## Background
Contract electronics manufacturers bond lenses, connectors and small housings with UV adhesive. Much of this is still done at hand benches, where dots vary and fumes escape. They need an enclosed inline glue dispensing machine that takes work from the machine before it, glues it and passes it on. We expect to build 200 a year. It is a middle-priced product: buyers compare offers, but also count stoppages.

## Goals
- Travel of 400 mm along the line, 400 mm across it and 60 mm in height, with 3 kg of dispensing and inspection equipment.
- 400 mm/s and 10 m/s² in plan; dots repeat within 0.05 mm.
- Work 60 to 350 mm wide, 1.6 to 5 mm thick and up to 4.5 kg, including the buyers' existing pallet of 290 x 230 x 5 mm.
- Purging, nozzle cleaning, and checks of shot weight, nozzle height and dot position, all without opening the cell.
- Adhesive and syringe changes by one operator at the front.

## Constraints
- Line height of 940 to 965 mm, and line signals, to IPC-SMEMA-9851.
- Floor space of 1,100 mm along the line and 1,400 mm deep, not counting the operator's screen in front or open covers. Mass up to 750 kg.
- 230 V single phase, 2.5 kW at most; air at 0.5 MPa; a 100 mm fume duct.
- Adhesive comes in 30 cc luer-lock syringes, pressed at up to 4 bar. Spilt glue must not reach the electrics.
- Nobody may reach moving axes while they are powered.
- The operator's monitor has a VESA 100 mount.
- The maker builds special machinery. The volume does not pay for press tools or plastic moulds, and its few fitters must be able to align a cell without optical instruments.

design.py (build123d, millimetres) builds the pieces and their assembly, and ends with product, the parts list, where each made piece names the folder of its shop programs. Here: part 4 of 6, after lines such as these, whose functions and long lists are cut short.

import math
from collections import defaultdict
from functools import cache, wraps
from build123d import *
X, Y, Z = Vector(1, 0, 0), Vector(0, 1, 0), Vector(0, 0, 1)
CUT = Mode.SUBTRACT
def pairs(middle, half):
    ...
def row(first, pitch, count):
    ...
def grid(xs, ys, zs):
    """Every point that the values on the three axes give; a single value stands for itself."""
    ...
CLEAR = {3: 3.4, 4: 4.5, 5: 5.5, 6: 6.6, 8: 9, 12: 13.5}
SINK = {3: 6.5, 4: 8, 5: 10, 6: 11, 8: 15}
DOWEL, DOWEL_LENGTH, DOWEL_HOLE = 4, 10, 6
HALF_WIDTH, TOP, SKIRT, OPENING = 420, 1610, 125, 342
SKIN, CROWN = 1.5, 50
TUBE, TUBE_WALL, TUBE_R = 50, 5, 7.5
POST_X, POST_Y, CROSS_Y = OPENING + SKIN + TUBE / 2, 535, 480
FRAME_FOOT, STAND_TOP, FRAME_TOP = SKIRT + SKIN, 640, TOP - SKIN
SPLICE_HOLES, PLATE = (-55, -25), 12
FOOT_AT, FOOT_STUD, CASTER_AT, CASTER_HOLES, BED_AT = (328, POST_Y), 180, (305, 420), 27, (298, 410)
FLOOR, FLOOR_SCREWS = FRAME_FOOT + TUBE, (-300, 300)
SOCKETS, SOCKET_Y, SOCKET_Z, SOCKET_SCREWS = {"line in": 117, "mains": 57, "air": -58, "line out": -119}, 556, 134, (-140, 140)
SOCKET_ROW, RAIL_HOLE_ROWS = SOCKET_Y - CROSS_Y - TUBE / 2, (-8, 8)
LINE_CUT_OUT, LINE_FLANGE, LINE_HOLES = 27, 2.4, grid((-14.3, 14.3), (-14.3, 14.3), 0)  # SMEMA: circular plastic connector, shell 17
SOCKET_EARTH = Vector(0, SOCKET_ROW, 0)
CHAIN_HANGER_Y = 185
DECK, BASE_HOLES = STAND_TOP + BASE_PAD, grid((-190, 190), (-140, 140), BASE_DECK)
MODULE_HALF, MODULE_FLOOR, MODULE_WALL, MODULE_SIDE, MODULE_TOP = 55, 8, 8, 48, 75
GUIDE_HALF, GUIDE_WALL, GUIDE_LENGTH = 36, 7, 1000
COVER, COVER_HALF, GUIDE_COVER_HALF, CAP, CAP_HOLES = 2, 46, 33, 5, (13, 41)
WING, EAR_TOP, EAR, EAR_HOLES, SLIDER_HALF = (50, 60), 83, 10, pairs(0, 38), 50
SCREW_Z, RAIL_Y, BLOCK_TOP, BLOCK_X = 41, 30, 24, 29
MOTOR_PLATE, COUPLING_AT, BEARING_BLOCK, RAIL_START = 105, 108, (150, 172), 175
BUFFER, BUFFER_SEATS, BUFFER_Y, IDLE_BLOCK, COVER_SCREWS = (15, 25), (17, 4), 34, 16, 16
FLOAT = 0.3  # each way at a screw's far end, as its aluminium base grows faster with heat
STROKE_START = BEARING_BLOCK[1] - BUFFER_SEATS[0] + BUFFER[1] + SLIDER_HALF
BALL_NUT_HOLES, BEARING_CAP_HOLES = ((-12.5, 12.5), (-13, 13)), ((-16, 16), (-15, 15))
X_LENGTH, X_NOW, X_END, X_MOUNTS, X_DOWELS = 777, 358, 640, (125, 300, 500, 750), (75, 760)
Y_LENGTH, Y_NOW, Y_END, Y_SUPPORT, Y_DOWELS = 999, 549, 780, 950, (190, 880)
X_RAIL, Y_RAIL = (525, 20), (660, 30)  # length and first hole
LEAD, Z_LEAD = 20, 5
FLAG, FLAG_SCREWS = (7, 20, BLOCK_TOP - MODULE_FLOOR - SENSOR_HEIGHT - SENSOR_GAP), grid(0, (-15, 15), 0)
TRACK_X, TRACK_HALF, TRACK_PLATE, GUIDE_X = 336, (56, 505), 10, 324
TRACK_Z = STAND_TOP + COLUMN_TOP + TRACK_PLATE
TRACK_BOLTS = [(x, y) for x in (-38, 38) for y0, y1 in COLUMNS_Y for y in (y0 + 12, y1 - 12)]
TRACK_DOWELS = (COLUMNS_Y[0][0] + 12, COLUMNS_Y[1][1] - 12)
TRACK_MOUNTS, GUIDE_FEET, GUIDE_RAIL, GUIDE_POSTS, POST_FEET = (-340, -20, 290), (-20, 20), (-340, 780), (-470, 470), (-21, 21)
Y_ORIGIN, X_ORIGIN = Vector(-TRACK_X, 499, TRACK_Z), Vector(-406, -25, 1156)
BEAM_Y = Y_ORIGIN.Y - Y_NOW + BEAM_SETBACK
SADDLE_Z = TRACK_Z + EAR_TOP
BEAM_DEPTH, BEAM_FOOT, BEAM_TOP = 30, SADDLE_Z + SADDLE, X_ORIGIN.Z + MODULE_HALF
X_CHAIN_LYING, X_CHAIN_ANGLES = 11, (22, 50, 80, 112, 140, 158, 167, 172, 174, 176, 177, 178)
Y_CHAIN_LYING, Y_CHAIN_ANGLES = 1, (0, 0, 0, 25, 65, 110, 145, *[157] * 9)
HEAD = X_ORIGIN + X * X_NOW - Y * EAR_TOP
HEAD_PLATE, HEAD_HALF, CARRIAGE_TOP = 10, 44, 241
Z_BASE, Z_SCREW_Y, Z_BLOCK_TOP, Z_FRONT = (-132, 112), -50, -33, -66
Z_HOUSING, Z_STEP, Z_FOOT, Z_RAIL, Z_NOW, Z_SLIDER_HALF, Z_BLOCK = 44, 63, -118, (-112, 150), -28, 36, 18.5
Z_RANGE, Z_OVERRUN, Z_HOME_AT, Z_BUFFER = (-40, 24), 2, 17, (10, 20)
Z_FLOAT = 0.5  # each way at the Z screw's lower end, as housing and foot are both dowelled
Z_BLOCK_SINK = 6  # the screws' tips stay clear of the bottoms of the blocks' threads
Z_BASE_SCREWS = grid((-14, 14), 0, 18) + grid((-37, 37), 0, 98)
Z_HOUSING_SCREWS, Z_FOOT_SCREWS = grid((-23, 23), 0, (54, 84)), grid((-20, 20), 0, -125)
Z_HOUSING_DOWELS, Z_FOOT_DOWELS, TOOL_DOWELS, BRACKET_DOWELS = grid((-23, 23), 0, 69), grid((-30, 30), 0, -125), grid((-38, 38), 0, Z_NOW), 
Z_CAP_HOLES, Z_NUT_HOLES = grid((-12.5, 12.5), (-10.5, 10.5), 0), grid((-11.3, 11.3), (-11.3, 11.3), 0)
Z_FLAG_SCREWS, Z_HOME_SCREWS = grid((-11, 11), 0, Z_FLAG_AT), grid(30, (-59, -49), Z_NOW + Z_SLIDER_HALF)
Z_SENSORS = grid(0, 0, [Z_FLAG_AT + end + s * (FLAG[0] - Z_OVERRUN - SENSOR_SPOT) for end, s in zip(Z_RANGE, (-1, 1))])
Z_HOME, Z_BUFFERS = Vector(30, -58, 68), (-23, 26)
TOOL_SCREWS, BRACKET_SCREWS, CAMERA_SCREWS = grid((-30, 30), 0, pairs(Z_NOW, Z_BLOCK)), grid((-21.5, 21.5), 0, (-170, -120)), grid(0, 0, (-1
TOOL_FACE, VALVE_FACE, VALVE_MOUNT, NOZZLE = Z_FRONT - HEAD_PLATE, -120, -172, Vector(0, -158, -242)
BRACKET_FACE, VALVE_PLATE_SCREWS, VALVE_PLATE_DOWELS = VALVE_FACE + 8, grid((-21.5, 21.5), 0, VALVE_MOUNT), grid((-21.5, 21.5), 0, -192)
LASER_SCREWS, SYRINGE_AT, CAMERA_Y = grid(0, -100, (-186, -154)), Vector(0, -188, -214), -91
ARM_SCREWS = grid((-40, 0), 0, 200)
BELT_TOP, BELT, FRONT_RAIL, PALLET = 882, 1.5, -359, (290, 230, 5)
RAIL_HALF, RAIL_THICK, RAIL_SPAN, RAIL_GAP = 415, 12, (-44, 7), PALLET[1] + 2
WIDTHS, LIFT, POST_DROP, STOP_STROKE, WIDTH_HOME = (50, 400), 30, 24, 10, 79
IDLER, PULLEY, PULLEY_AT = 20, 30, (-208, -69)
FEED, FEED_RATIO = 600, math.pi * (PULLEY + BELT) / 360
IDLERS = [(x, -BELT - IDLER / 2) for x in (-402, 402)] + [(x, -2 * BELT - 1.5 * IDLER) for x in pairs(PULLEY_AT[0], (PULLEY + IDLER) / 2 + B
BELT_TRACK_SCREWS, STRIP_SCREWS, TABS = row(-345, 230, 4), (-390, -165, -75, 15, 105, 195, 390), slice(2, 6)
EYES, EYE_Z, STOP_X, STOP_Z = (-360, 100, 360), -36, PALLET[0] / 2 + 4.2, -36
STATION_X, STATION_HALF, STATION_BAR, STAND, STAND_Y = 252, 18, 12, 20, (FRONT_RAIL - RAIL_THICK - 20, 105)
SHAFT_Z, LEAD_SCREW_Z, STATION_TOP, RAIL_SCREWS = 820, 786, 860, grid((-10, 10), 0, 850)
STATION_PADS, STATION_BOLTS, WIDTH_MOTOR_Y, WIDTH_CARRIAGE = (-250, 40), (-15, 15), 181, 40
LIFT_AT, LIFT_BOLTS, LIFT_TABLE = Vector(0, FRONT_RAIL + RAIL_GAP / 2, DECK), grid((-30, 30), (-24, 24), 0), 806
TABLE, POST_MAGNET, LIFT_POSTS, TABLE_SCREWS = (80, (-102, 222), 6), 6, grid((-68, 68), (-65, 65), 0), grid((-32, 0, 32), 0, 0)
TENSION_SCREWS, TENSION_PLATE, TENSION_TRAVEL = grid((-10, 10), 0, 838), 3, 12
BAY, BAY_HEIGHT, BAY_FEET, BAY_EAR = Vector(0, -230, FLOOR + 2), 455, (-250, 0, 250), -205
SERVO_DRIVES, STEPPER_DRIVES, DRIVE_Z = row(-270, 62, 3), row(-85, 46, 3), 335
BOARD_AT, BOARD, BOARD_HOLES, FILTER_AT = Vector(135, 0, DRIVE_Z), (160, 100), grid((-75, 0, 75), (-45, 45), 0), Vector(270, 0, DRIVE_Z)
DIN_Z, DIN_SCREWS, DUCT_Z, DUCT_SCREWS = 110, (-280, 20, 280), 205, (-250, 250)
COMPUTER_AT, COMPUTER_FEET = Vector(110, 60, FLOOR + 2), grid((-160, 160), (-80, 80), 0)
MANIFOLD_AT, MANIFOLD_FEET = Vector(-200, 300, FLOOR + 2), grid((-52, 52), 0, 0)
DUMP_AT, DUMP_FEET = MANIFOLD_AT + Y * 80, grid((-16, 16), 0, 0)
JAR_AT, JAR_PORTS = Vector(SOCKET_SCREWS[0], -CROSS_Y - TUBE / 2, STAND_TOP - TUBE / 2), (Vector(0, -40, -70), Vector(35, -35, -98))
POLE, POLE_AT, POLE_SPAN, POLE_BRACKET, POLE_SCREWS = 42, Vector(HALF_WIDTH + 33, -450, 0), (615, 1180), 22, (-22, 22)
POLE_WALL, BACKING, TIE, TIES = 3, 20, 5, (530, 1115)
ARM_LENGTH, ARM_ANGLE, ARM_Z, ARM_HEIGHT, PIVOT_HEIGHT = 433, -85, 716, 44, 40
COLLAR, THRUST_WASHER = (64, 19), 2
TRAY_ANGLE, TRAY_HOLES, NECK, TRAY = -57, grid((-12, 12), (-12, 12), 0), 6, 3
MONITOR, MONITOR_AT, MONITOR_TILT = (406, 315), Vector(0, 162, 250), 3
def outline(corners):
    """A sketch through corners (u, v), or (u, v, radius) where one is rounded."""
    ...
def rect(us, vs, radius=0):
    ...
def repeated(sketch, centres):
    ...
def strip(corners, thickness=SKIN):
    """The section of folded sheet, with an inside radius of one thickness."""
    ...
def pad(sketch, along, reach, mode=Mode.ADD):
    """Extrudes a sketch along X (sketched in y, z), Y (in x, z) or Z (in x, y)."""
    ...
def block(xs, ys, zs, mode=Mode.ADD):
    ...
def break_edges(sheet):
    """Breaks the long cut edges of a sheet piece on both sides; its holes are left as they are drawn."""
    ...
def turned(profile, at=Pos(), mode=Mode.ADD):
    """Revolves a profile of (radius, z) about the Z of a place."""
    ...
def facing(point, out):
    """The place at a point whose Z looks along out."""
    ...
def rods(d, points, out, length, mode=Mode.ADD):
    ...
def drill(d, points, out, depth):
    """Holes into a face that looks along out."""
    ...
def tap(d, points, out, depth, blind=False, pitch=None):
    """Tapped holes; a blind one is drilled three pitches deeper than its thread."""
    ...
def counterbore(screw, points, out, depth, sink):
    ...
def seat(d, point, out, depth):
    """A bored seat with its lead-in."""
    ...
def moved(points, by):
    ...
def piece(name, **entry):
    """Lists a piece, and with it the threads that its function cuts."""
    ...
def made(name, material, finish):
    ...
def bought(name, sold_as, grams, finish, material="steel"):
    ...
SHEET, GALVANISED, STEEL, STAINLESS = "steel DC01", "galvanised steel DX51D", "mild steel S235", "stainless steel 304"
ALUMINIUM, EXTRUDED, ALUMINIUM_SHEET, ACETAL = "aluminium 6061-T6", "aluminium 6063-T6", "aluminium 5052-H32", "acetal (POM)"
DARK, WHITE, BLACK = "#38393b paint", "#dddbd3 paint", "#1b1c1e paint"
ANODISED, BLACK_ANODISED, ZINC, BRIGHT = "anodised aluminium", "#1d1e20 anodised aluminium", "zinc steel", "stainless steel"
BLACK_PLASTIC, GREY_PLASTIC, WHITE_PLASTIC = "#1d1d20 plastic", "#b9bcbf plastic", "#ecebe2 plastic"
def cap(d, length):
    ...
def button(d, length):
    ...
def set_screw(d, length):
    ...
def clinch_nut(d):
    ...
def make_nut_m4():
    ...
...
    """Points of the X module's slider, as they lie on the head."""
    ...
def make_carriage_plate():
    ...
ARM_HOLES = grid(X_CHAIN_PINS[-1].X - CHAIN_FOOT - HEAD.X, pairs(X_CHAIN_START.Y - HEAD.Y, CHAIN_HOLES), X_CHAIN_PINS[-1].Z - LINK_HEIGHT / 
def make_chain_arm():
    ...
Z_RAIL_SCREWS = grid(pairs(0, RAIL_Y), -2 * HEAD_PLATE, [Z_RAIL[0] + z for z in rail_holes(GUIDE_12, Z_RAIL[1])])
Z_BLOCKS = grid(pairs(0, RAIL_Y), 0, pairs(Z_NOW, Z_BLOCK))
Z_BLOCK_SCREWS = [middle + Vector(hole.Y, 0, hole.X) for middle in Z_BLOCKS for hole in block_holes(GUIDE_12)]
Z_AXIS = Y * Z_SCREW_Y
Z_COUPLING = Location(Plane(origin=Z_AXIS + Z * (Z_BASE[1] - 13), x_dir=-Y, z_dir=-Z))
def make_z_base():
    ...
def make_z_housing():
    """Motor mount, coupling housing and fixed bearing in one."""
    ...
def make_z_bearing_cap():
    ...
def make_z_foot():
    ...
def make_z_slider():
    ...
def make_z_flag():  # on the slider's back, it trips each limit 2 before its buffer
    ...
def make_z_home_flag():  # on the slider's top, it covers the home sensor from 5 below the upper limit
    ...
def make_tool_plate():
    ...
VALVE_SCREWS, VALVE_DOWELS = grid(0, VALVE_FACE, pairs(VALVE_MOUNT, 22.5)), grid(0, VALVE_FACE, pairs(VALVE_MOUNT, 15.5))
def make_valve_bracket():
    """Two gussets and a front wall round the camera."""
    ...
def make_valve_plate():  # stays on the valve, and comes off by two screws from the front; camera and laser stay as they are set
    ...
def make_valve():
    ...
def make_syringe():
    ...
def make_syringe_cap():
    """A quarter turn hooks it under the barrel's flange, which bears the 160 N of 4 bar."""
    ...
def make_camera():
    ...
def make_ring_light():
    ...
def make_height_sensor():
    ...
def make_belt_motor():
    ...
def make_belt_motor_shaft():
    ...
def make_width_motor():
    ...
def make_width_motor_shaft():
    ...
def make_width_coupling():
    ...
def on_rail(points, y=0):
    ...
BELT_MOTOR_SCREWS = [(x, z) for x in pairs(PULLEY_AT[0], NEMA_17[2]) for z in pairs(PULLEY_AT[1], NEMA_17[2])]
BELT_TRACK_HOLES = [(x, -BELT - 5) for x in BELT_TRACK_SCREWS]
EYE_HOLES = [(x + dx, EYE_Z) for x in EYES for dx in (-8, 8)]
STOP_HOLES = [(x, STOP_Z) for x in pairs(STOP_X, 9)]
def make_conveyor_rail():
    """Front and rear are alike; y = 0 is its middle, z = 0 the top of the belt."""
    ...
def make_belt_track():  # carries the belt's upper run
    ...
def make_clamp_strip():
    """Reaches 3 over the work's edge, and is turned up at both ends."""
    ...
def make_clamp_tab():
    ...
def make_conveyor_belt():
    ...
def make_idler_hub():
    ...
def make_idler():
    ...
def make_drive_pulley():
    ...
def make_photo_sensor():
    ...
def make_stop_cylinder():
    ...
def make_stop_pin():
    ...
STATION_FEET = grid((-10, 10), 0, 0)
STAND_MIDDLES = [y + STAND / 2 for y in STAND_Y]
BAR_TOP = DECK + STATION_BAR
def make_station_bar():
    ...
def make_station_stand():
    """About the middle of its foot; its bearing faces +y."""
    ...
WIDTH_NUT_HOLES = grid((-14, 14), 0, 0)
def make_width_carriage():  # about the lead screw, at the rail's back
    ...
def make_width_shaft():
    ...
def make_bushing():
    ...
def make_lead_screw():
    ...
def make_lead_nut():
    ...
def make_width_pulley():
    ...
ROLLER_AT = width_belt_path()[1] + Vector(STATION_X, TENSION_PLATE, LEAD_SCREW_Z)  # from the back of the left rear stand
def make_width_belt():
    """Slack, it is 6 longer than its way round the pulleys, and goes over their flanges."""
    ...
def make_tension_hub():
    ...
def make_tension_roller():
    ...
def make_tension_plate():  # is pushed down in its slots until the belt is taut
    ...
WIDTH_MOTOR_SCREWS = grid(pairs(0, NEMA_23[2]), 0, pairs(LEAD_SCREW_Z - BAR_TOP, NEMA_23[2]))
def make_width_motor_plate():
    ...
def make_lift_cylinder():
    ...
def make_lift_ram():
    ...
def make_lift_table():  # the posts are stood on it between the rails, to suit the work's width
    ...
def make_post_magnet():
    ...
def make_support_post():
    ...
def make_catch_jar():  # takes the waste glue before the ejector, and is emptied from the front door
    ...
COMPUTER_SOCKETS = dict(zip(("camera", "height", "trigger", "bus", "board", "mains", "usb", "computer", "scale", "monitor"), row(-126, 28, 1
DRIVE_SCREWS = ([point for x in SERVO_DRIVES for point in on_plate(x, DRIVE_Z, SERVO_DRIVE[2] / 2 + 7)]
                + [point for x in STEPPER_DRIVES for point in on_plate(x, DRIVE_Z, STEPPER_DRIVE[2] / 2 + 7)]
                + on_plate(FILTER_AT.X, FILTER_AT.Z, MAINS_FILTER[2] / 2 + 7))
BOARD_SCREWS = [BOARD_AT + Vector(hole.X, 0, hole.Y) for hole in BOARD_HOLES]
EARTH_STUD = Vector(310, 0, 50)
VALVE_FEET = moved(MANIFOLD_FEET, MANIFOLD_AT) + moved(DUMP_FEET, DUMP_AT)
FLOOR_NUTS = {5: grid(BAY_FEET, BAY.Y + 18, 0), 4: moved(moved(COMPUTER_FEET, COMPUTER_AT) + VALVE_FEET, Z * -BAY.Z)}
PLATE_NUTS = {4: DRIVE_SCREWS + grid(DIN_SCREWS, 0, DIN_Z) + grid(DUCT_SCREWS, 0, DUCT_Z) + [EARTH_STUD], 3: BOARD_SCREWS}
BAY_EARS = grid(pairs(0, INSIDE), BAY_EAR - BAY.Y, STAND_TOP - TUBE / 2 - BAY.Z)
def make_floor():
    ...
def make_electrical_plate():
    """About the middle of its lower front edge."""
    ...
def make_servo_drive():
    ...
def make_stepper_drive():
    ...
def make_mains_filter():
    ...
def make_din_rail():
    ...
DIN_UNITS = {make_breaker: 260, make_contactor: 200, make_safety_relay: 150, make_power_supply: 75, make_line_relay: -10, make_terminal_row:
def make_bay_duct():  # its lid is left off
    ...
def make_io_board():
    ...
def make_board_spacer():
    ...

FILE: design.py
@bought("Computer", "industrial PC with EtherCAT motion card, 230 V 200 W", 6500, "#33363a paint")
def make_computer():
    with BuildPart() as p:
        block(148, 110, (0, 150))
        pad(rect(170, 95, 4), Z, (0, 2))
        pad(repeated(rect(3, 100), [(x, 0) for x in row(-132, 12, 23)]), Z, (140, 150), CUT)
        for x in COMPUTER_SOCKETS.values():
            block(pairs(x, 9), (110, 116), (60, 76))  # sockets
        drill(CLEAR[4], COMPUTER_FEET, -Z, 2)
    return p.part


@bought("Valve manifold", "manifold of four 5/2 solenoid valves with throttles and ejector, 24 V 0.4 W each", 520, WHITE_PLASTIC, "aluminium")
def make_valve_manifold():
    with BuildPart() as p:
        block(60, 30, (0, 20))
        pad(repeated(rect(7.5, 42), [(x, 0) for x in row(-27, 18, 4)]), Z, (20, 52))
        rods(10, grid(row(-27, 18, 4), (-10, 10), 52), Z, 10)
        drill(CLEAR[4], MANIFOLD_FEET, -Z, 20)
    return p.part


@bought("Dump valve", "3/2 solenoid exhaust valve G1/4, normally closed, 24 V 2 W, with silencer", 210, WHITE_PLASTIC, "aluminium")
def make_dump_valve():
    """Without current it shuts the supply off and vents all that lies beyond it."""
    with BuildPart() as p:
        block(22, 16, (0, 20))
        pad(rect(11, 16, 2), Z, (20, 72))
        rods(12, [(0, -24, 10)], Y, 48)
        rods(14, [(0, -16, 34)], -Y, 22)
        drill(CLEAR[4], DUMP_FEET, -Z, 20)
    return p.part


# ---------------------------------------------------------------- Monitor arm

@made("Pole", STEEL, BLACK)
def make_pole():
    return ring(POLE - 2 * POLE_WALL, POLE, POLE_SPAN[1] - POLE_SPAN[0] - 12)


def pole_bracket():
    """The lower one, about the pole; the upper one is turned over."""
    wall = HALF_WIDTH - POLE_AT.X
    with BuildPart() as p:
        pad(outline([(wall, -31), (31, -31, 31), (31, 31, 31), (wall, 31)]), Z, (0, POLE_BRACKET))
        seat(POLE + 0.2, Z * POLE_BRACKET, Z, POLE_BRACKET - 6)
        tap(6, grid(wall, POLE_SCREWS, POLE_BRACKET / 2), -X, 10, blind=True)
        tap(6, [(31, 0, 14)], X, 12)
    return p.part


make_pole_bracket = made("Pole bracket", ALUMINIUM, BLACK_ANODISED)(pole_bracket)
make_pole_cap = piece("Pole cap", folder="pole_bracket", material=ALUMINIUM, finish=ANODISED)(pole_bracket)


TIE_SCREWS = grid(0, [POLE_AT.Y + y for y in POLE_SCREWS], 0)


@made("Pole backing", ALUMINIUM, ANODISED)
def make_pole_backing():  # takes the pole's load past the side panel
    with BuildPart() as p:
        block((-BACKING, 0), pairs(POLE_AT.Y, 35), (TIES[0] - 25, POLE_SPAN[1] + 10))
        counterbore(6, moved(POLE_BOLTS, X * -BACKING), -X, BACKING, 10)
        tap(6, [screw + Vector(-BACKING, 0, z) for z in TIES for screw in TIE_SCREWS], -X, 13, blind=True)
    return p.part


@made("Pole tie", STEEL, WHITE)
def make_pole_tie():  # reaches back from the front right leg or post to the backing
    with BuildPart() as p:
        pad(rect((-POST_Y - 15, POLE_AT.Y + 35), 35, 5), X, (0, TIE))
        drill(CLEAR[6], TIE_SCREWS, -X, TIE)
    return p.part


@made("Swing arm", ALUMINIUM, BLACK_ANODISED)
def make_swing_arm():
    with BuildPart() as p:
        pad(rect((-30, ARM_LENGTH + 30), 30, 30), Z, (0, ARM_HEIGHT))
        pad(rect((42, ARM_LENGTH - 36), 24, 12), Z, (0, ARM_HEIGHT - 6), CUT)
        seat(POLE + 0.2, Z * ARM_HEIGHT, Z, ARM_HEIGHT)
        seat(25, (ARM_LENGTH, 0, ARM_HEIGHT), Z, ARM_HEIGHT)
        tap(8, grid(0, 30, (12, 32)), Y, 12)
        tap(8, [(ARM_LENGTH, 30, 26)], Y, 20)
    return p.part


COLLAR_SCREW = Vector(POLE / 2 + 6, 6, COLLAR[1] / 2)


@bought("Arm collar", "slit clamping collar for a 42 shaft, M6", 120, BLACK_ANODISED, "aluminium")
def make_arm_collar():  # carries the arm, so that it keeps its height when it is swung
    d, high = COLLAR
    with BuildPart() as p:
        add(ring(POLE, d, high))
        block((0, d), 0.8, (0, high), CUT)
        rods(SINK[6], [COLLAR_SCREW], Y, d, CUT)
        drill(CLEAR[6], [COLLAR_SCREW], Y, COLLAR_SCREW.Y)
        tap(6, [COLLAR_SCREW - Y * (COLLAR_SCREW.Y + 0.8)], Y, 20)
    return p.part


@bought("Arm washer", "polymer thrust washer 42 x 64 x 2", 6, BLACK_PLASTIC, ACETAL)
def make_arm_washer():
    return ring(POLE + 0.5, COLLAR[0], THRUST_WASHER)


@made("Tray pivot", ALUMINIUM, BLACK_ANODISED)
def make_tray_pivot():
    with BuildPart() as p:
        turned([(0, -36), (11.47, -36), (12.47, -35), (12.47, 0), (27, 0), (28, 1), (28, PIVOT_HEIGHT - 1), (27, PIVOT_HEIGHT), (0, PIVOT_HEIGHT)])
        tap(6, moved(TRAY_HOLES, Z * PIVOT_HEIGHT), Z, 14, blind=True)
    return p.part


MONITOR_PLACE = Pos(MONITOR_AT + Z * NECK) * Rot(-MONITOR_TILT, 0, 0)
VESA = grid((-50, 50), 0, (-50, 50))  # VESA 100, M4


@made("Monitor neck", STEEL, BLACK)
def make_monitor_neck():
    """About the top of the pivot."""
    lean = math.tan(math.radians(MONITOR_TILT))
    foot, top = MONITOR_AT.Y - (MONITOR_AT.Z + NECK) * lean + NECK / math.cos(math.radians(MONITOR_TILT)), MONITOR_AT.Z + 70
    with BuildPart() as p:
        pad(strip([(-30, 0), (foot, 0), (foot + top * lean, top)], NECK), X, 62)
        for s in (-1, 1):
            block((s * 40, s * 62), (-30, foot), (0, 2 * NECK), CUT)
            extrude(MONITOR_PLACE * (Plane.XZ * outline([(s * 40, -270), (s * 63, -270), (s * 63, -66), (s * 40, -90)])), amount=12, both=True, mode=CUT)
        break_edges(p)
        drill(CLEAR[6], TRAY_HOLES, -Z, NECK)
        drill(CLEAR[4], [(MONITOR_PLACE * Pos(hole)).position for hole in VESA], -Plane(MONITOR_PLACE).y_dir, NECK)
    return p.part


@made("Keyboard tray", SHEET, BLACK)
def make_keyboard_tray():
    with BuildPart() as p:
        pad(strip([(-86, -16), (-86, 0), (122, 0), (122, 18)], TRAY), X, (-258, 230))
        break_edges(p)
        drill(CLEAR[6], TRAY_HOLES, -Z, TRAY)
    return p.part


@bought("Monitor", "19 inch LCD monitor, VESA 100, 230 V 25 W", 2900, "#202026 plastic", "ABS")
def make_monitor():
    """About the middle of its back."""
    w, h = MONITOR[0] / 2, MONITOR[1] / 2
    with BuildPart() as p:
        pad(rect(w, h, 5), Y, (-45, -24))
        pad(rect(w - 45, h - 40, 25), Y, (-24, 0))
        block(w - 17, (-45, -42), (24 - h, h - 16), CUT)
        tap(4, VESA, Y, 10)
    return p.part


@bought("Screen", "19 inch LCD monitor, VESA 100, 230 V 25 W", 300, "#e4e4f4 plastic", "glass")
def make_screen():
    with BuildPart() as p:
        block(MONITOR[0] / 2 - 18.5, (-43, -42), (25.5 - MONITOR[1] / 2, MONITOR[1] / 2 - 17.5))
    return p.part


KEYBOARD = "compact USB keyboard"


@bought("Keyboard", KEYBOARD, 420, "#232428 plastic", "ABS")
def make_keyboard():
    with BuildPart() as p:
        pad(rect(156, 76, 6), Z, (0, 16))
        block((72, 122), (-40, 6), (0, 5), CUT)  # hollow between its feet
    return p.part


@bought("Keys", KEYBOARD, 90, "#565a68 plastic", "ABS")
def make_keys():
    with BuildPart() as p:
        block(148, (-66, 56), (16, 17))
        pad(repeated(rect(8, 8), [(x, y) for x in row(-136.5, 19.5, 15) for y in row(-35, 20, 5)] + [(x, -55) for x in row(-136.5, 19.5, 4) + row(39, 19.5, 6)]), Z, (17, 22))
        block((-66, 27), (-63, -47), (17, 22))
    return p.part


@bought("Mouse pad", "rubber mouse pad 185 x 198", 60, "#1c2230 rubber", "rubber")
def make_mouse_pad():
    with BuildPart() as p:
        pad(rect(92, 99, 10), Z, (0, 2))
    return p.part


@bought("Mouse", "USB mouse", 95, "#1d1d22 plastic", "ABS")
def make_mouse():
    with BuildPart() as p:
        for z, wide, long, y in ((0, 31, 57, 0), (12, 33, 58, 0), (26, 27, 46, -5), (35, 15, 26, -10), (38, 4, 8, -12)):
            with BuildSketch(Plane.XY.offset(z)), Locations((0, y)):
                Ellipse(wide, long)
        loft()
        rods(18, [(-3, 26, 25)], X, 6)
    return p.part


# ---------------------------------------------------------------- Assembly, in its order

PLACES, BODIES = defaultdict(list), defaultdict(list, frame=[])
JOINS, JOINTS, LOOPS, COUPLES, STOPS = [], [], [], [], []
EMPTY = {"stop": -STOP_STROKE, "feed": FEED}  # the pallet has left

# Screws on the moving axes, and set screws, go in with medium thread locker.


def at(point, z=Z, x=None):
    return Location(Plane(origin=point, x_dir=x, z_dir=z))


class Bench:
    """Pieces that are put together one after another, in the coordinates of a place and, unless said, on one body."""

    def __init__(self, name, place=Pos(), body="frame"):
        self.name, self.place, self.body, self.steps = name, place, body, []

    def point(self, local):
        return (self.place * Pos(local)).position

    def way(self, local):
        return self.point(local) - self.place.position

    def copy(self, maker, place=Pos(), body=None):
        PLACES[maker.title].append(self.place * place)
        name = f"{maker.title}-{len(PLACES[maker.title])}"
        BODIES[body or self.body].append(name)
        return name

    def step(self, names, way=None, travel=80, **more):
        self.steps.append({"put": names, **({"from": list(self.way(way)), "travel": travel} if way else {}), **more})
        return names

    def put(self, maker, place=Pos(), way=None, travel=80, body=None, **more):
        """One copy, or several for a list of places."""
        if isinstance(place, list):
            return self.step([self.copy(maker, one, body) for one in place], way, travel, **more)
        return self.step([self.copy(maker, place, body)], way, travel, **more)[0]

    def fix(self, maker, points, out, body=None, travel=0):
        """Screws, nuts and pins, which come straight in against a face that looks along out."""
        return self.put(maker, [facing(point, out) for point in points], out, travel or maker().bounding_box().size.Z + 2, body)

    def clinch(self, sheet, d, points, out):
        """Nuts, pressed into the face of a sheet that looks along out."""
        join("press", sheet, *self.fix(clinch_nut(d), points, out, travel=15))

    def dowel(self, host, points, out, body=None):
        """Pins, pressed half-way into a face that looks along out."""
        join("press", host, *self.fix(make_dowel, moved(points, out * -DOWEL_LENGTH / 2), out, body))

    def earth_stud(self, sheet, point, out, thick=SKIN):
        """A stud that is pressed through a sheet along out, and its nut; the paint is masked round it."""
        join("press", sheet, self.put(make_stud, facing(point, out), -out, 15))
        self.put(make_nut_m4, facing(point + out * thick, out), out, 15)

    def aside(self, name, place=Pos(), body=None):
        return Bench(name, self.place * place, body or self.body)

    def mount(self, group, way=None, travel=120, **more):
        self.steps.append({"group": group.name, "steps": group.steps})
        self.step(["@" + group.name], way, travel, **more)

    def joint(self, name, kind, on, point, axis, **more):
        JOINTS.append({"name": name, "type": kind, "on": on, "moves": more.pop("moves", name), "at": list(self.point(point)), "axis": list(self.way(axis)), **more})


def join(how, one, *others):
    JOINS.extend([one, other, how] for other in others)


def corners(x, y, z=0):
    """Front and rear on the right, then on the left, each turned to face outward."""
    return [Pos(sx * x, sy * y, z) * Rot(0, 0, 0 if sx > 0 else 180) for sx in (1, -1) for sy in (-1, 1)]


def put_bearing(bench, rings, place, way, rotor):
    return bench.step([bench.copy(rings[0], place, rotor), bench.copy(rings[1], place)], way, 40)


def put_motor(bench, case, shaft, place, way, rotor):
    return bench.step([bench.copy(case, place), bench.copy(shaft, place, rotor)], way, 60)


def put_coupling(bench, maker, d, length, place, way, rotor):
    clutch = bench.put(maker, place, way, 60, rotor)
    bench.fix(cap(3, 10), [(place * Pos(point)).position for point in coupling_screws(d, length)], Plane(place).y_dir, rotor, 60)
    return clutch


def build_stand(machine):
    stand = machine.aside("stand")
    legs = stand.put(make_leg, corners(POST_X, POST_Y, FRAME_FOOT))
    for z in (FRAME_FOOT + TUBE / 2, STAND_TOP - TUBE / 2):
        sides = stand.put(make_stand_side_rail, corners(POST_X, 0, z)[::2], Z, 560)
        crosses = stand.put(make_stand_cross_rail, [Pos(0, -CROSS_Y, z) * Rot(0, 0, 180), Pos(0, CROSS_Y, z)], Z, 560)
        for k, side in enumerate(sides):
            join("weld", side, *legs[2 * k:2 * k + 2], *crosses)
        flips = [Pos(), Rot(0, 0, 180), Rot(180, 0, 0), Rot(0, 180, 0)]
        signs = [(1, 1), (-1, -1), (1, -1), (-1, 1)]
        maker, (x, y), level, way = (make_foot_plate, FOOT_AT, FRAME_FOOT, -Z) if z < FLOOR else (make_bed_plate, BED_AT, STAND_TOP, Z)
        plates = stand.put(maker, [Pos(sx * x, sy * y, level - PLATE / 2) * flip * Pos(0, 0, -PLATE / 2) for flip, (sx, sy) in zip(flips, signs)], way)
        for plate, (sx, sy) in zip(plates, signs):
            join("weld", plate, sides[sx < 0], crosses[sy > 0])
    join("weld", legs[0], stand.put(make_pole_tie, Pos(POST_X + TUBE / 2, 0, TIES[0]), X))
    machine.steps += stand.steps
    under, feet = FRAME_FOOT - PLATE, grid(pairs(0, FOOT_AT[0]), pairs(0, FOOT_AT[1]), 0)
    casters = grid(pairs(0, CASTER_AT[0]), pairs(0, CASTER_AT[1]), under)
    machine.put(make_caster, [Pos(point) * Rot(0, 0, 180 * (point.Y < 0)) for point in casters], -Z)
    machine.fix(cap(6, 16), [point + hole for point in casters for hole in grid(pairs(0, CASTER_HOLES), pairs(0, CASTER_HOLES), -4)], -Z)
    machine.put(make_foot_nut, [Pos(foot + Z * (under - 14.8)) for foot in feet], -Z)
    machine.put(make_foot, [Pos(foot) for foot in feet], -Z, FOOT_STUD)


def build_bay(machine):
    floor = machine.aside("floor", Pos(0, 0, FLOOR))
    sheet = floor.put(make_floor)
    for d, points in FLOOR_NUTS.items():
        floor.clinch(sheet, d, points, -Z)
    machine.mount(floor, path=[[0, 0, 8], [800, 0, 0]])
    machine.fix(button(5, 8), grid(pairs(0, POST_X), FLOOR_SCREWS, FLOOR + 2), Z)
    bay = machine.aside("electrical plate", Pos(BAY))
    sheet = bay.put(make_electrical_plate)
    for d, points in PLATE_NUTS.items():
        bay.clinch(sheet, d, moved(points, Y * 2), Y)
    bay.put(make_servo_drive, [Pos(x, 0, DRIVE_Z) for x in SERVO_DRIVES], -Y)
    bay.put(make_stepper_drive, [Pos(x, 0, DRIVE_Z) for x in STEPPER_DRIVES], -Y)
    bay.put(make_mains_filter, Pos(FILTER_AT), -Y)
    bay.fix(button(4, 6), moved(DRIVE_SCREWS, Y * -2) + [EARTH_STUD], -Y)
    bay.fix(make_board_spacer, BOARD_SCREWS, -Y)
    bay.put(make_io_board, at(BOARD_AT - Y * 10, -Y, X), -Y)
    bay.fix(button(3, 6), moved(BOARD_SCREWS, Y * -11.6), -Y)
    bay.put(make_bay_duct, Pos(0, 0, DUCT_Z), -Y)
    din = bay.put(make_din_rail, Pos(0, 0, DIN_Z), -Y)
    bay.fix(button(4, 6), grid(DUCT_SCREWS, -2, DUCT_Z) + grid(DIN_SCREWS, -1, DIN_Z), -Y)
    for maker, x in DIN_UNITS.items():
        join("snap", bay.put(maker, Pos(x, 0, DIN_Z), -Y), din)
    machine.mount(bay, path=[[0, 40, 0], [0, 0, 480]])
    machine.fix(button(5, 6), moved(grid(BAY_FEET, 18, 2), BAY), Z)
    for ear, s in zip(BAY_EARS, (1, -1)):
        machine.fix(button(5, 8), [BAY + ear + X * s * 2], X * s)
    machine.put(make_computer, Pos(COMPUTER_AT), Z, 480)
    machine.put(make_valve_manifold, Pos(MANIFOLD_AT), Z, 480)
    machine.put(make_dump_valve, Pos(DUMP_AT), Z, 480)
    machine.fix(button(4, 6), moved(COMPUTER_FEET, COMPUTER_AT + Z * 2), Z)
    machine.fix(cap(4, 25), moved(VALVE_FEET, Z * 20), Z)
    machine.put(make_catch_jar, Pos(JAR_AT), -Y)
    machine.fix(button(5, 8), moved(grid(0, -3, RAIL_HOLE_ROWS), JAR_AT), -Y)
    sockets = machine.aside("sockets", Pos(0, CROSS_Y + TUBE / 2, SOCKET_Z))
    sockets.earth_stud(sockets.put(make_socket_plate), SOCKET_EARTH, Z, 2)
    sockets.put(make_line_plug, [at(socket_at(name), -Z, X) for name in ("line in", "line out")], -Z)
    sockets.fix(button(3, 6), moved(LINE_SCREWS, Z * -LINE_FLANGE), -Z, travel=80)
    for name, maker, nut in (("mains", make_mains_plug, make_panel_nut), ("air", make_air_inlet, make_air_inlet_nut)):
        sockets.fix(maker, [socket_at(name)], -Z)
        sockets.put(nut, Pos(socket_at(name, 2)), Z, 30)
    machine.mount(sockets, Y)
    machine.fix(button(5, 8), [sockets.point(bolt + Y * 2) for bolt in SOCKET_BOLTS], Y)


def put_slider_screw(bench, axis, now, end, screw_maker, clutch_size, carried):
    """The ball screw with its nut, slider and bearings, lowered onto the guide blocks as one."""
    rotor, start = f"{axis} screw", BEARING_BLOCK[0]
    drive = bench.aside(f"{axis} screw set")

    def along(x, way=X):
        return at((x, 0, SCREW_Z), way, Y)

    screw, nut = drive.step([drive.copy(screw_maker, along(0), rotor), drive.copy(make_ball_nut, along(now + SLIDER_HALF), carried)])
    saddle_block = drive.put(make_slider, Pos(now, 0, 0), -X, now, carried)
    drive.fix(cap(4, 16), across_axis(grid(*BALL_NUT_HOLES, 0), now + SLIDER_HALF + 10), X, carried)
    drive.dowel(saddle_block, moved(ear_dowels(EAR_TOP), X * now), Z, carried)
    drive.put(make_sensor_flag, Pos(now, 0, BLOCK_TOP), -Z, 20, carried)
    drive.fix(cap(3, 35), moved(FLAG_SCREWS, Vector(now, 0, WING[1] - 4.5)), Z, carried)
    fixed = drive.aside(f"{axis} fixed bearing")
    housing = fixed.put(make_bearing_block, Pos(start, 0, 0))
    for x in (start + 8, start):
        put_bearing(fixed, BEARING_7001, along(x), -X, rotor)
    fixed.put(make_bearing_cap, Pos(start, 0, SCREW_Z), -X)
    fixed.fix(cap(4, 10), moved(grid(start - 4, *BEARING_CAP_HOLES), Z * SCREW_Z), -X)
    near = fixed.fix(make_buffer, grid(BEARING_BLOCK[1] - BUFFER_SEATS[0], pairs(0, BUFFER_Y), SCREW_Z), X)
    drive.mount(fixed, -X)
    drive.put(make_locknut_m12, along(start, -X), -X, 40, rotor)
    clutch = put_coupling(drive, *clutch_size, along(COUPLING_AT), -X, rotor)
    idle, x = drive.aside(f"{axis} idle bearing"), idle_block_at(end)
    support = idle.put(make_idle_block, Pos(x, 0, 0))
    _, outer = put_bearing(idle, BEARING_6000, along(x + IDLE_BLOCK - 8), X, rotor)
    far = idle.fix(make_buffer, grid(x + BUFFER_SEATS[1], pairs(0, BUFFER_Y), SCREW_Z), -X)
    drive.mount(idle, X)
    join("snap", screw, drive.put(CIRCLIP_10, along(x + IDLE_BLOCK + FLOAT), X, 20, rotor))
    bench.mount(drive, Z)
    bench.fix(cap(3, 35), moved(screws_into(GUIDE_15, MODULE_BLOCKS), Vector(now, 0, WING[1] - 4.5)), Z, carried)
    join("glue", housing, *near)
    join("glue", support, *far)
    join("press", support, outer)
    join("clamp", clutch, screw)
    s = 1 if axis == "x" else -1
    bench.joint(axis, "slide", bench.body, (now, 0, SCREW_Z), X * s, moves=carried, range=sorted([s * (STROKE_START - now), s * (end - now)]))
    bench.joint(rotor, "hinge", bench.body, (start + 8, 0, SCREW_Z), X * s)
    COUPLES.append({"follows": rotor, "drive": axis, "ratio": -360 / LEAD, "between": [screw, nut], "unit": True})
    STOPS.extend({"joint": axis, "at": s * (x - now), "between": [saddle_block, buffers[0]]} for x, buffers in ((STROKE_START, near), (end, far)))
    return clutch


def put_guides(bench, rail_maker, rail_size, now, end, carried):
    bench.put(rail_maker, [Pos(RAIL_START, y, MODULE_FLOOR) for y in pairs(0, RAIL_Y)], Z)
    bench.fix(cap(3, 12), moved(rail_screws(rail_size), Z * 5.5), Z)
    bench.put(make_block_15, [Pos(middle + Vector(now, 0, MODULE_FLOOR)) for middle in MODULE_BLOCKS], X, 700, carried)
    bench.put(make_limit_sensor, [Pos(point) for point in sensor_places(end)], Z)
    bench.fix(button(3, 10), moved(sensor_places(end), Z * 4), Z)


def put_cap(bench, maker, half, wall, x, s):
    bench.put(maker, Pos(x - CAP * (s < 0), 0, 0), X * s, 30)
    bench.fix(button(4, 12), cap_holes(half, wall, x + s * CAP), X * s)

def build_base(machine):
    base = machine.put(make_base, Pos(0, 0, STAND_TOP), Z, 200)
    machine.fix(cap(12, 30), grid(pairs(0, BED_AT[0]), pairs(0, BED_AT[1]), STAND_TOP - PLATE), -Z, travel=120)
    join("press", base, *machine.fix(make_base_plug, moved(BASE_HOLES, Z * STAND_TOP), Z))
    machine.dowel(base, grid(-TRACK_X, TRACK_DOWELS, TRACK_Z - TRACK_PLATE), Z)


def build_y_tracks(machine):
    for s, maker in ((1, make_right_track_plate), (-1, make_left_track_plate)):
        plate = machine.put(maker, Pos(s * TRACK_X, 0, TRACK_Z - TRACK_PLATE), Z)
        machine.fix(cap(6, 16), [(s * TRACK_X + x, y, TRACK_Z - 6.5) for x, y in TRACK_BOLTS], Z)
    machine.dowel(plate, [Y_ORIGIN - Y * x for x in Y_DOWELS], Z)
    module = machine.aside("Y module", at(Y_ORIGIN, Z, -Y))
    module.dowel(module.put(make_y_base), moved(Y_MOTOR_DOWELS, X * MOTOR_PLATE), -X)
    put_guides(module, make_y_rail, Y_RAIL, Y_NOW, Y_END, "beam")
    clutch = put_slider_screw(module, "y", Y_NOW, Y_END, make_y_screw, (make_y_coupling, 40, 32), "beam")
    module.put(make_idle_block, Pos(Y_SUPPORT, 0, 0), Z)
    module.fix(button(5, 12), moved(module_feet([idle_block_at(Y_END), Y_SUPPORT]), Z * 3), -Z)
    motor, face = module.aside("Y motor"), MOTOR_PLATE - 15
    motor.put(make_y_motor_plate, Pos(face, 0, 0))
    join("clamp", clutch, put_motor(motor, make_y_motor, make_y_motor_shaft, at((face, 0, SCREW_Z), X, -Z), -X, "y screw")[1])
    motor.fix(cap(5, 20), across_axis(servo_holes(SERVO_80), face - SERVO_FLANGE), -X)
    module.mount(motor, -X)
    module.fix(cap(4, 25), cap_holes(MODULE_HALF, MODULE_WALL, face), -X)
    module.put(make_y_cover, Pos(), Z)
    module.fix(button(4, 8), grid(cover_blocks(idle_block_at(Y_END), Y_SUPPORT), pairs(0, COVER_SCREWS), MODULE_TOP), Z)
    put_cap(module, make_end_cap, MODULE_HALF, MODULE_WALL, Y_LENGTH, 1)
    machine.mount(module, Z)
    machine.fix(cap(5, 16), moved(TRACK_SCREWS_LEFT, Vector(-TRACK_X, 0, TRACK_Z - TRACK_PLATE)), -Z)
    guide = machine.aside("Y guide", at((GUIDE_X, 0, TRACK_Z), Z, Y))
    guide.put(make_guide_base)
    guide.put(make_guide_rail, Pos(GUIDE_RAIL[0], 0, MODULE_FLOOR), Z)
    guide.fix(cap(5, 16), moved(GUIDE_RAIL_SCREWS, Z * (MODULE_FLOOR + 9)), Z)
    guide.put(make_block_20, [Pos(middle + Vector(BEAM_Y, 0, MODULE_FLOOR)) for middle in GUIDE_BLOCKS], X, 600, "beam")
    guide.put(make_guide_slider, Pos(BEAM_Y, 0, 0), Z, body="beam")
    guide.fix(cap(5, 20), moved(screws_into(GUIDE_20, GUIDE_BLOCKS), Vector(BEAM_Y, 0, WING[1] - 7.5)), Z, "beam")
    guide.put(make_cover_block, [Pos(x, 0, 0) for x in GUIDE_POSTS], Z)
    guide.fix(button(5, 12), moved(GUIDE_POST_FEET, Z * 3), -Z)
    guide.put(make_guide_cover, Pos(), Z)
    guide.fix(button(4, 8), grid(GUIDE_POSTS, pairs(0, COVER_SCREWS - 4), MODULE_TOP), Z)
    for s in (-1, 1):
        put_cap(guide, make_guide_cap, GUIDE_HALF, GUIDE_WALL, s * GUIDE_LENGTH / 2, s)
    machine.mount(guide, Z)


def build_beam(machine):
    beam = machine.aside("beam", Pos(0, BEAM_Y, 0), "beam")
    bar = beam.put(make_beam, Pos(0, 0, BEAM_FOOT))
    beam.dowel(bar, moved(BEAM_DOWELS, Z * BEAM_FOOT), -Z)
    beam.dowel(bar, moved(MODULE_DOWELS, Z * BEAM_FOOT), -Y)
    beam.put(make_left_saddle, Pos(-TRACK_X, 0, SADDLE_Z), -Z)
    beam.put(make_right_saddle, Pos(GUIDE_X, 0, SADDLE_Z), -Z)
    beam.fix(cap(6, 16), moved(BEAM_BOLTS, Z * (SADDLE_Z + 6.5)), -Z)
    machine.mount(beam, Z)
    for x, screws in ((-TRACK_X, SADDLE_SCREWS_LEFT), (GUIDE_X, SADDLE_SCREWS_RIGHT)):
        machine.fix(cap(5, 16), moved(screws, Vector(x, BEAM_Y, BEAM_FOOT - 5.5)), Z, "beam")
    # The beam is run from end to end, which draws the loose guide parallel, and each of its screws is tightened as the beam passes
    machine.fix(cap(5, 16), moved(TRACK_SCREWS_RIGHT, Vector(TRACK_X, 0, TRACK_Z - TRACK_PLATE)), -Z)
    module = machine.aside("X module", at(X_ORIGIN, -Y, X), "beam")
    module.put(make_x_base)
    put_guides(module, make_x_rail, X_RAIL, X_NOW, X_END, "head")
    clutch = put_slider_screw(module, "x", X_NOW, X_END, make_x_screw, (make_x_coupling, 34, 32), "head")
    motor, face = module.aside("X motor"), MOTOR_PLATE - 10
    motor.put(make_x_motor_plate, Pos(face, 0, 0))
    join("clamp", clutch, put_motor(motor, make_x_motor, make_x_motor_shaft, at((face, 0, SCREW_Z), X, Z), -X, "x screw")[1])
    motor.fix(cap(4, 16), across_axis(servo_holes(SERVO_60), face - SERVO_FLANGE), -X)
    module.mount(motor, -X, 140)
    module.fix(button(5, 12), moved(module_feet([idle_block_at(X_END)]) + X_MOTOR_FEET, Z * 3), -Z)
    module.put(make_x_cover, Pos(), Z)
    module.fix(button(4, 8), grid(cover_blocks(idle_block_at(X_END)), pairs(0, COVER_SCREWS), MODULE_TOP), Z)
    for x, s in ((0, -1), (X_LENGTH, 1)):
        put_cap(module, make_end_cap, MODULE_HALF, MODULE_WALL, x, s)
    machine.mount(module, path=[[0, -20, 0], [0, 0, 150]])
    machine.fix(cap(5, 25), moved(BEAM_SCREWS, Vector(0, BEAM_Y - 12, BEAM_FOOT)), Y, "beam")
    tray = machine.aside("chain tray", Pos(0, BEAM_Y + BEAM_DEPTH / 2, BEAM_TOP), "beam")
    tray.clinch(tray.put(make_chain_tray), 4, moved(X_CHAIN_SCREWS, Z * -2), -Z)
    machine.mount(tray, Y, 80)
    machine.fix(button(4, 10), moved(TRAY_BOLTS, Vector(0, BEAM_Y + 2, BEAM_FOOT)), Y, "beam")


def build_z_unit(head):
    unit, front, rear, rotor = head.aside("Z unit"), Y * -2 * HEAD_PLATE, Y * -HEAD_PLATE, "z screw"
    base = unit.put(make_z_base)
    unit.put(make_z_rail, [at(front + Vector(x, 0, Z_RAIL[0]), -Y, Z) for x in pairs(0, RAIL_Y)], -Y)
    unit.fix(cap(3, 12), moved(Z_RAIL_SCREWS, Y * -3.5), -Y)
    unit.put(make_block_12, [at(middle + front, -Y, Z) for middle in Z_BLOCKS], Z, 200, "tool")
    unit.dowel(base, moved(Z_HOUSING_DOWELS + Z_FOOT_DOWELS, front), -Y)
    unit.put(make_limit_sensor, [at(point + front, -Y, way) for point, way in zip(Z_SENSORS, (-Z, Z))], -Y)
    unit.fix(button(3, 10), moved(Z_SENSORS, front - Y * 4), -Y)
    drive, under = unit.aside("z screw set"), Z_AXIS + Z * (Z_NOW - Z_SLIDER_HALF)
    screw, nut = drive.step([drive.copy(make_z_screw, Pos(Z_AXIS), rotor), drive.copy(make_z_nut, at(under, -Z, X), "tool")])
    carriage = drive.put(make_z_slider, Pos(), Z, 170, "tool")
    drive.fix(cap(3, 12), moved(Z_NUT_HOLES, under - Z * 8), -Z, "tool")
    drive.dowel(carriage, moved(TOOL_DOWELS, Y * Z_FRONT), -Y, "tool")
    drive.put(make_z_flag, Pos(), Y, 20, "tool")
    drive.fix(cap(3, 30), moved(Z_FLAG_SCREWS, Y * (Z_FRONT + Z_BLOCK_SINK)), -Y, "tool")
    drive.put(make_z_home_flag, Pos(), Z, 20, "tool")
    drive.fix(button(3, 6), moved(Z_HOME_SCREWS, Z * SKIN), Z, "tool")
    top = drive.aside("z fixed bearing")
    housing = top.put(make_z_housing)
    for z in (Z_HOUSING + 7, Z_HOUSING):
        put_bearing(top, BEARING_708, Pos(Z_AXIS + Z * z), -Z, rotor)
    top.put(make_z_bearing_cap, Pos(Z_AXIS + Z * Z_HOUSING), -Z)
    top.fix(button(3, 10), moved(Z_CAP_HOLES, Z_AXIS + Z * (Z_HOUSING - 4)), -Z)
    upper, = top.fix(make_z_buffer, [Z_AXIS + Vector(Z_BUFFERS[0], 0, Z_HOUSING + 8)], -Z)
    top.put(make_limit_sensor, at(Z_HOME, X, -Z), X)
    top.fix(button(3, 10), [Z_HOME + X * 4], X)
    drive.mount(top, Z)
    drive.put(make_locknut_m8, Pos(Z_AXIS + Z * (Z_HOUSING + 14)), Z, 60, rotor)
    clutch = put_coupling(drive, make_z_coupling, 34, 32, Z_COUPLING, Z, rotor)
    low = drive.aside("z idle bearing")
    foot = low.put(make_z_foot)
    _, outer = put_bearing(low, BEARING_626, Pos(Z_AXIS + Z * Z_BASE[0]), -Z, rotor)
    lower, = low.fix(make_z_buffer, [Z_AXIS + Vector(Z_BUFFERS[1], 0, Z_FOOT - 6)], Z)
    drive.mount(low, -Z)
    join("snap", screw, *drive.fix(CIRCLIP_6, [Z_AXIS + Z * (Z_BASE[0] - Z_FLOAT)], -Z, rotor, 20))
    unit.mount(drive, -Y)
    unit.fix(cap(5, 12), moved(Z_HOUSING_SCREWS + Z_FOOT_SCREWS, rear - Y * 5.5), Y)
    unit.fix(cap(3, 30), moved(Z_BLOCK_SCREWS, Y * (Z_FRONT + Z_BLOCK_SINK)), -Y, "tool")
    shaft = put_motor(unit, make_z_motor, make_z_motor_shaft, at(Z_AXIS + Z * Z_BASE[1], -Z, -Y), Z, rotor)[1]
    unit.fix(cap(4, 16), moved(servo_holes(SERVO_60, Z_BASE[1] + SERVO_FLANGE), Z_AXIS), Z)
    head.mount(unit, -Y)
    head.fix(cap(5, 12), moved(Z_BASE_SCREWS, front + Y * 5.5), -Y)
    join("glue", housing, upper)
    join("glue", foot, lower)
    join("press", foot, outer)
    join("clamp", clutch, screw, shaft)
    head.joint("z", "slide", "head", Z_AXIS + Z * Z_NOW, Z, moves="tool", range=list(Z_RANGE), after=EMPTY)  # its last 13 reach below a pallet, to the tool setter
    head.joint(rotor, "hinge", "head", Z_AXIS + Z * (Z_HOUSING + 7), Z)
    COUPLES.append({"follows": rotor, "drive": "z", "ratio": -360 / Z_LEAD, "between": [screw, nut], "unit": True})
    STOPS.extend({"joint": "z", "at": end, "between": [carriage, stop]} for end, stop in zip(Z_RANGE, (lower, upper)))


def build_head(machine):
    head = machine.aside("head", Pos(HEAD), "head")
    head.put(make_carriage_plate, Pos(), -Y)
    head.fix(cap(5, 12), on_head(ear_holes(COVER_HALF), 5.5 - HEAD_PLATE), -Y)
    arm = head.aside("chain arm")
    arm.clinch(arm.put(make_chain_arm), 4, moved(ARM_HOLES, Z * -3), -Z)
    head.mount(arm, Y, 80)
    head.fix(cap(5, 12), moved(ARM_SCREWS, Y * 3), Y)
    build_z_unit(head)
    tool = head.aside("tool", body="tool")
    tool.dowel(tool.put(make_tool_plate), moved(BRACKET_DOWELS, Y * TOOL_FACE), -Y)
    tool.put(make_camera, Pos(), -Y)
    tool.fix(cap(3, 10), moved(CAMERA_SCREWS, Y * (Z_FRONT - 4)), Y)
    bracket = tool.aside("valve bracket")
    bracket.dowel(bracket.put(make_valve_bracket), moved(VALVE_PLATE_DOWELS, Y * BRACKET_FACE), -Y)
    bracket.put(make_height_sensor, Pos(), -X)
    bracket.fix(cap(3, 25), moved(LASER_SCREWS, X * -46), -X)
    tool.mount(bracket, -Y)
    tool.fix(cap(4, 12), moved(BRACKET_SCREWS, Y * (Z_FRONT - 4.5)), Y)
    tool.put(make_ring_light, Pos(0, CAMERA_Y, -206), -Z, 30)
    head.mount(tool, -Y, 60)
    head.fix(cap(5, 16), moved(TOOL_SCREWS, Y * (TOOL_FACE + 5.5)), -Y, "tool")
    valve = head.aside("valve", body="tool")
    valve.dowel(valve.put(make_valve), VALVE_DOWELS, Y)
    valve.put(make_valve_plate, Pos(), Y)
    valve.fix(button(4, 10), moved(VALVE_SCREWS, Y * (BRACKET_FACE - VALVE_FACE - 2.5)), Y)
    head.mount(valve, -Y, 60)
    head.fix(cap(4, 16), moved(VALVE_PLATE_SCREWS, Y * VALVE_FACE), -Y, "tool", 80)
    syringe = head.put(make_syringe, Pos(SYRINGE_AT), Z, 90, "tool")
    lid = head.put(make_syringe_cap, Pos(SYRINGE_AT + Z * 112), Z, 30, "tool", turn={"at": list(head.point(SYRINGE_AT)), "axis": [0, 0, 1], "angle": 90})
    join("press", syringe, lid)  # only its O-ring grips the bore, and keeps it from turning back
    machine.steps += head.steps


def put_chain(machine, axis, makers, pins, heading, lying, angles, first, last, far_end):
    """The links that lie still belong to the first body; each of the others turns on the one before it."""
    inner, outer, end = makers
    names, body, pin_axis = [machine.copy(end, Pos(pins[0]) * heading, first)], first, (heading * Pos(-Y)).position
    for k, angle in enumerate((0,) * lying + angles):
        if k >= lying:
            machine.joint(f"{axis} link {k + 1}", "hinge", body, pins[k], pin_axis)
            body = f"{axis} link {k + 1}"
        names.append(machine.copy(inner if k % 2 else outer, Pos(pins[k]) * heading * Rot(0, -angle, 0), body))
    names.append(machine.copy(end, Pos(pins[-1]) * heading * far_end, last))
    machine.step(names, in_place="threaded")
    LOOPS.append({"between": [body, last], "at": list(pins[-1]), "axis": list(pin_axis)})


def build_chains(machine):
    put_chain(machine, "x", X_LINKS, X_CHAIN_PINS, Pos(), X_CHAIN_LYING, X_CHAIN_ANGLES, "beam", "head", Pos())
    machine.fix(button(4, 8), moved(X_CHAIN_SCREWS, Vector(0, BEAM_Y + BEAM_DEPTH / 2, BEAM_TOP + 3)), Z, "beam")
    machine.fix(button(4, 8), moved(ARM_HOLES, HEAD + Z * 3), Z, "head")
    hanger = Vector(-POST_X, CHAIN_HANGER_Y, FRAME_TOP - TUBE)
    bracket = machine.aside("chain hanger", Pos(hanger))
    bracket.clinch(bracket.put(make_chain_hanger), 4, moved(HANGER_SCREWS, Z * 2), Z)
    machine.mount(bracket, -Z, 80)
    machine.fix(button(5, 8), moved(grid((-12, 12), 0, -2), hanger), -Z)
    put_chain(machine, "y", Y_LINKS, Y_CHAIN_PINS, Rot(0, 0, -90), Y_CHAIN_LYING, Y_CHAIN_ANGLES, "beam", "frame", Rot(180, 0, 0))
    machine.fix(button(4, 10), moved(Y_CHAIN_SCREWS, Vector(0, BEAM_Y, BEAM_FOOT + 3)), Z, "beam", 60)
    machine.fix(button(4, 8), moved(HANGER_SCREWS, hanger - Z * 3), -Z, travel=60)


def build_conveyor_side(machine, name, s, y, body):
    """One rail with its belt and motor; s is the way to the other rail."""
    side, half, rotor, inward = machine.aside(f"{name} rail", Pos(0, y, BELT_TOP), body), RAIL_THICK / 2, f"{name} belt", Y * s
    side.put(make_conveyor_rail)
    put_motor(side, make_belt_motor, make_belt_motor_shaft, at(on_rail([PULLEY_AT], -s * half)[0], inward, X * -s), -inward, rotor)
    side.fix(cap(3, 12), on_rail(BELT_MOTOR_SCREWS, s * (half - 3.5)), inward)
    centre, = on_rail([PULLEY_AT], s * half)
    pulley = side.put(make_drive_pulley, at(centre, inward, X * -s), inward, 30, rotor)
    side.fix(set_screw(3, 5), [centre + inward * 11 - X * s * 6.99], X * -s, rotor)
    side.joint(rotor, "hinge", body, centre, Y)
    side.put(make_belt_track, Pos(0, s * (half + 3), 0), inward)
    side.fix(button(3, 12), on_rail(BELT_TRACK_HOLES, s * (half + 6)), inward)
    wheels = []
    for k, point in enumerate(on_rail(IDLERS, s * half)):
        wheel = f"{name} idler {k + 1}"
        wheels.append((wheel, side.step([side.copy(make_idler_hub, facing(point, inward)), side.copy(make_idler, facing(point, inward), wheel)], inward, 30)[1]))
        side.joint(wheel, "hinge", body, point, Y)
    side.fix(button(4, 16), on_rail(IDLERS, s * (half + 8)), inward)
    belt = side.put(make_conveyor_belt, Pos(0, s * (half + 3.5), 0), in_place="wound")
    COUPLES.extend({"follows": wheel, "drive": rotor, "between": [copy, pulley], "belt": belt, "crossed": k > 1} for k, (wheel, copy) in enumerate(wheels))
    top = RAIL_SPAN[1] + SKIN
    side.put(make_clamp_strip, Pos(0, 0, RAIL_SPAN[1]), Z)
    tabs = () if s > 0 else STRIP_SCREWS[TABS]
    side.fix(button(3, 8), grid([x for x in STRIP_SCREWS if x not in tabs], 0, top), Z)
    if tabs:
        side.put(make_clamp_tab, [Pos(x, 0, top) for x in tabs], Z)
        side.fix(cap(3, 12), grid(tabs, 0, top + 4.5), Z)
    else:
        side.put(make_photo_sensor, [Pos(x, half, EYE_Z) for x in EYES], Y)
        side.fix(cap(3, 20), on_rail(EYE_HOLES, half + 14), Y)
        cylinder, pin = put_motor(side, make_stop_cylinder, make_stop_pin, Pos(STOP_X, half, STOP_Z), Y, "stop")
        side.fix(cap(4, 35), on_rail(STOP_HOLES, half + 25), Y)
        side.joint("stop", "slide", body, (STOP_X, half + 14, STOP_Z), Z, range=[-STOP_STROKE, 0])
        STOPS.extend({"joint": "stop", "at": end, "between": [pin, cylinder]} for end in (-STOP_STROKE, 0))
    machine.mount(side, Z, 150)


def build_station(machine, name, x):
    """A shaft and a lead screw between two stands, with the carriage of the rear rail."""
    station, rotor, back = machine.aside(f"{name} station", Pos(x, 0, 0)), f"{name} width screw", FRONT_RAIL + RAIL_GAP + RAIL_THICK
    station.put(make_station_stand, Pos(0, STAND_MIDDLES[0], BAR_TOP))
    put_bearing(station, BEARING_608, facing((0, STAND_Y[0] + STAND, LEAD_SCREW_Z), -Y), Y, rotor)
    screw = station.put(make_lead_screw, facing((0, STAND_Y[0] + STAND, LEAD_SCREW_Z), Y), Y, body=rotor)
    station.put(make_width_shaft, facing((0, STAND_Y[0], SHAFT_Z), Y), Y)
    carriage = station.aside(f"{name} carriage", Pos(0, back, LEAD_SCREW_Z), "rear rail")
    housing = carriage.put(make_width_carriage)
    join("press", housing, carriage.put(make_bushing, facing((0, WIDTH_CARRIAGE, SHAFT_Z - LEAD_SCREW_Z), -Y), Y))
    nut = carriage.put(make_lead_nut, at(Y * WIDTH_CARRIAGE, Y, X), Y)
    carriage.fix(cap(3, 12), moved(WIDTH_NUT_HOLES, Y * (WIDTH_CARRIAGE + 5)), Y)
    station.mount(carriage, Y, 320)
    rear = station.aside(f"{name} rear stand")
    rear.put(make_station_stand, Pos(0, STAND_MIDDLES[1], BAR_TOP) * Rot(0, 0, 180))
    put_bearing(rear, BEARING_608, facing((0, STAND_Y[1], LEAD_SCREW_Z), Y), -Y, rotor)
    station.mount(rear, Y)
    for y, s in zip(STAND_MIDDLES, (1, -1)):
        station.fix(set_screw(5, 10), [(s * 17.99, y, SHAFT_Z)], X * s)
    pulley = station.put(make_width_pulley, at((0, STAND_Y[1] + STAND + 2, LEAD_SCREW_Z), Y, Z), Y, body=rotor)
    station.fix(set_screw(3, 5), [(0, STAND_Y[1] + STAND + 17, LEAD_SCREW_Z + 9)], Z, rotor)
    bar = station.aside(f"{name} bar", Pos(0, 0, DECK))
    bar.put(make_station_bar)
    if x > 0:  # the carriage covers this sensor 2 before the greatest width
        bar.put(make_limit_sensor, at((0, WIDTH_HOME, STATION_BAR), Z, Y), Z)
        bar.fix(button(3, 10), [(0, WIDTH_HOME, STATION_BAR + 4)], Z)
    station.mount(bar, -Z, 80)
    station.fix(cap(5, 12), [foot + Vector(0, y, DECK + 5.5) for y in STAND_MIDDLES for foot in STATION_FEET], -Z)
    if x > 0:
        station.put(make_width_motor_plate, Pos(0, WIDTH_MOTOR_Y, BAR_TOP), Z)
        station.fix(cap(5, 12), moved(STATION_FEET, Vector(0, WIDTH_MOTOR_Y + 5, DECK + 5.5)), -Z)
    machine.mount(station, Z, 260)
    machine.fix(cap(5, 20), grid([x + dx for dx in STATION_BOLTS], STATION_PADS, BAR_TOP), Z)
    station.joint(rotor, "hinge", "frame", (0, STAND_Y[1], LEAD_SCREW_Z), Y)
    return screw, nut, pulley


def build_width_drive(machine, screw, driver, follower):
    """The belt goes over both screws' free ends; coupling and motor follow it, through the motor's plate."""
    rotor, back = "right width screw", STAND_Y[1] + STAND
    belt = machine.put(make_width_belt, Pos(0, back + 2, LEAD_SCREW_Z), in_place="wound")
    tensioner = machine.aside("tensioner", Pos(-STATION_X, back, 0))
    tensioner.put(make_tension_plate)
    _, roller = put_motor(tensioner, make_tension_hub, make_tension_roller, facing(ROLLER_AT, Y), Y, "tension roller")
    tensioner.fix(button(4, 14), [ROLLER_AT + Y * 11], Y)
    tensioner.joint("tension roller", "hinge", "frame", ROLLER_AT, Y)
    machine.mount(tensioner, Z)
    machine.fix(button(4, 10), [tensioner.point(point + Y * TENSION_PLATE) for point in TENSION_SCREWS], Y)
    clutch = put_coupling(machine, make_width_coupling, 25, 28, at((STATION_X, WIDTH_MOTOR_Y - 6, LEAD_SCREW_Z), -Y, X), Y, rotor)
    join("clamp", clutch, screw, put_motor(machine, make_width_motor, make_width_motor_shaft, at((STATION_X, WIDTH_MOTOR_Y + 10, LEAD_SCREW_Z), -Y, -Z), Y, rotor)[1])
    machine.fix(button(5, 16), moved(WIDTH_MOTOR_SCREWS, Vector(STATION_X, WIDTH_MOTOR_Y, BAR_TOP)), -Y)
    COUPLES.append({"follows": "left width screw", "drive": rotor, "between": [follower, driver], "belt": belt})
    COUPLES.append({"follows": "tension roller", "drive": rotor, "between": [roller, driver], "belt": belt, "crossed": True})

def build_conveyor(machine):
    cylinder, ram = put_motor(machine, make_lift_cylinder, make_lift_ram, Pos(LIFT_AT), Z, "lift")
    machine.fix(cap(6, 60), moved(LIFT_BOLTS, LIFT_AT + Z * 52), Z)
    top = Vector(LIFT_AT.X, LIFT_AT.Y, LIFT_TABLE + TABLE[2])
    table = machine.put(make_lift_table, Pos(top - Z * TABLE[2]), Z, body="lift")
    machine.fix(cap(5, 12), moved(TABLE_SCREWS, top), Z, "lift")
    for k, point in enumerate(moved(LIFT_POSTS, top + Z * POST_MAGNET)):
        post = machine.aside(f"post {k + 1}", Pos(point), "lift")
        post.put(make_support_post)
        join("magnet", table, post.put(make_post_magnet, Pos(), -Z, 20))
        machine.mount(post, Z)
    # The posts meet the work at 24, and press it under the strips at 25 if it is 6 thick and at 29.4 if 1.6; here the pallet stays on its belts
    machine.joint("lift", "slide", "frame", LIFT_AT + Z * 30, Z, range=[0, LIFT], after=EMPTY)
    STOPS.extend({"joint": "lift", "at": end, "between": [ram, cylinder]} for end in (0, LIFT))
    (screw, nut, driver), (_, _, follower) = build_station(machine, "right", STATION_X), build_station(machine, "left", -STATION_X)
    machine.joint("width", "slide", "frame", (STATION_X, FRONT_RAIL + RAIL_GAP, SHAFT_Z), Y, moves="rear rail", range=[width - PALLET[1] for width in WIDTHS], after=EMPTY)
    COUPLES.append({"follows": "right width screw", "drive": "width", "ratio": -180, "between": [screw, nut], "unit": True})
    build_width_drive(machine, screw, driver, follower)
    build_conveyor_side(machine, "front", 1, FRONT_RAIL - RAIL_THICK / 2, "frame")
    build_conveyor_side(machine, "rear", -1, FRONT_RAIL + RAIL_GAP + RAIL_THICK / 2, "rear rail")
    screws = [point + X * s * STATION_X for s in (-1, 1) for point in RAIL_SCREWS]
    machine.fix(cap(5, 30), moved(screws, Y * STAND_Y[0]), -Y)
    machine.fix(cap(5, 50), moved(screws, Y * (FRONT_RAIL + RAIL_GAP + RAIL_THICK + WIDTH_CARRIAGE)), Y, "rear rail")
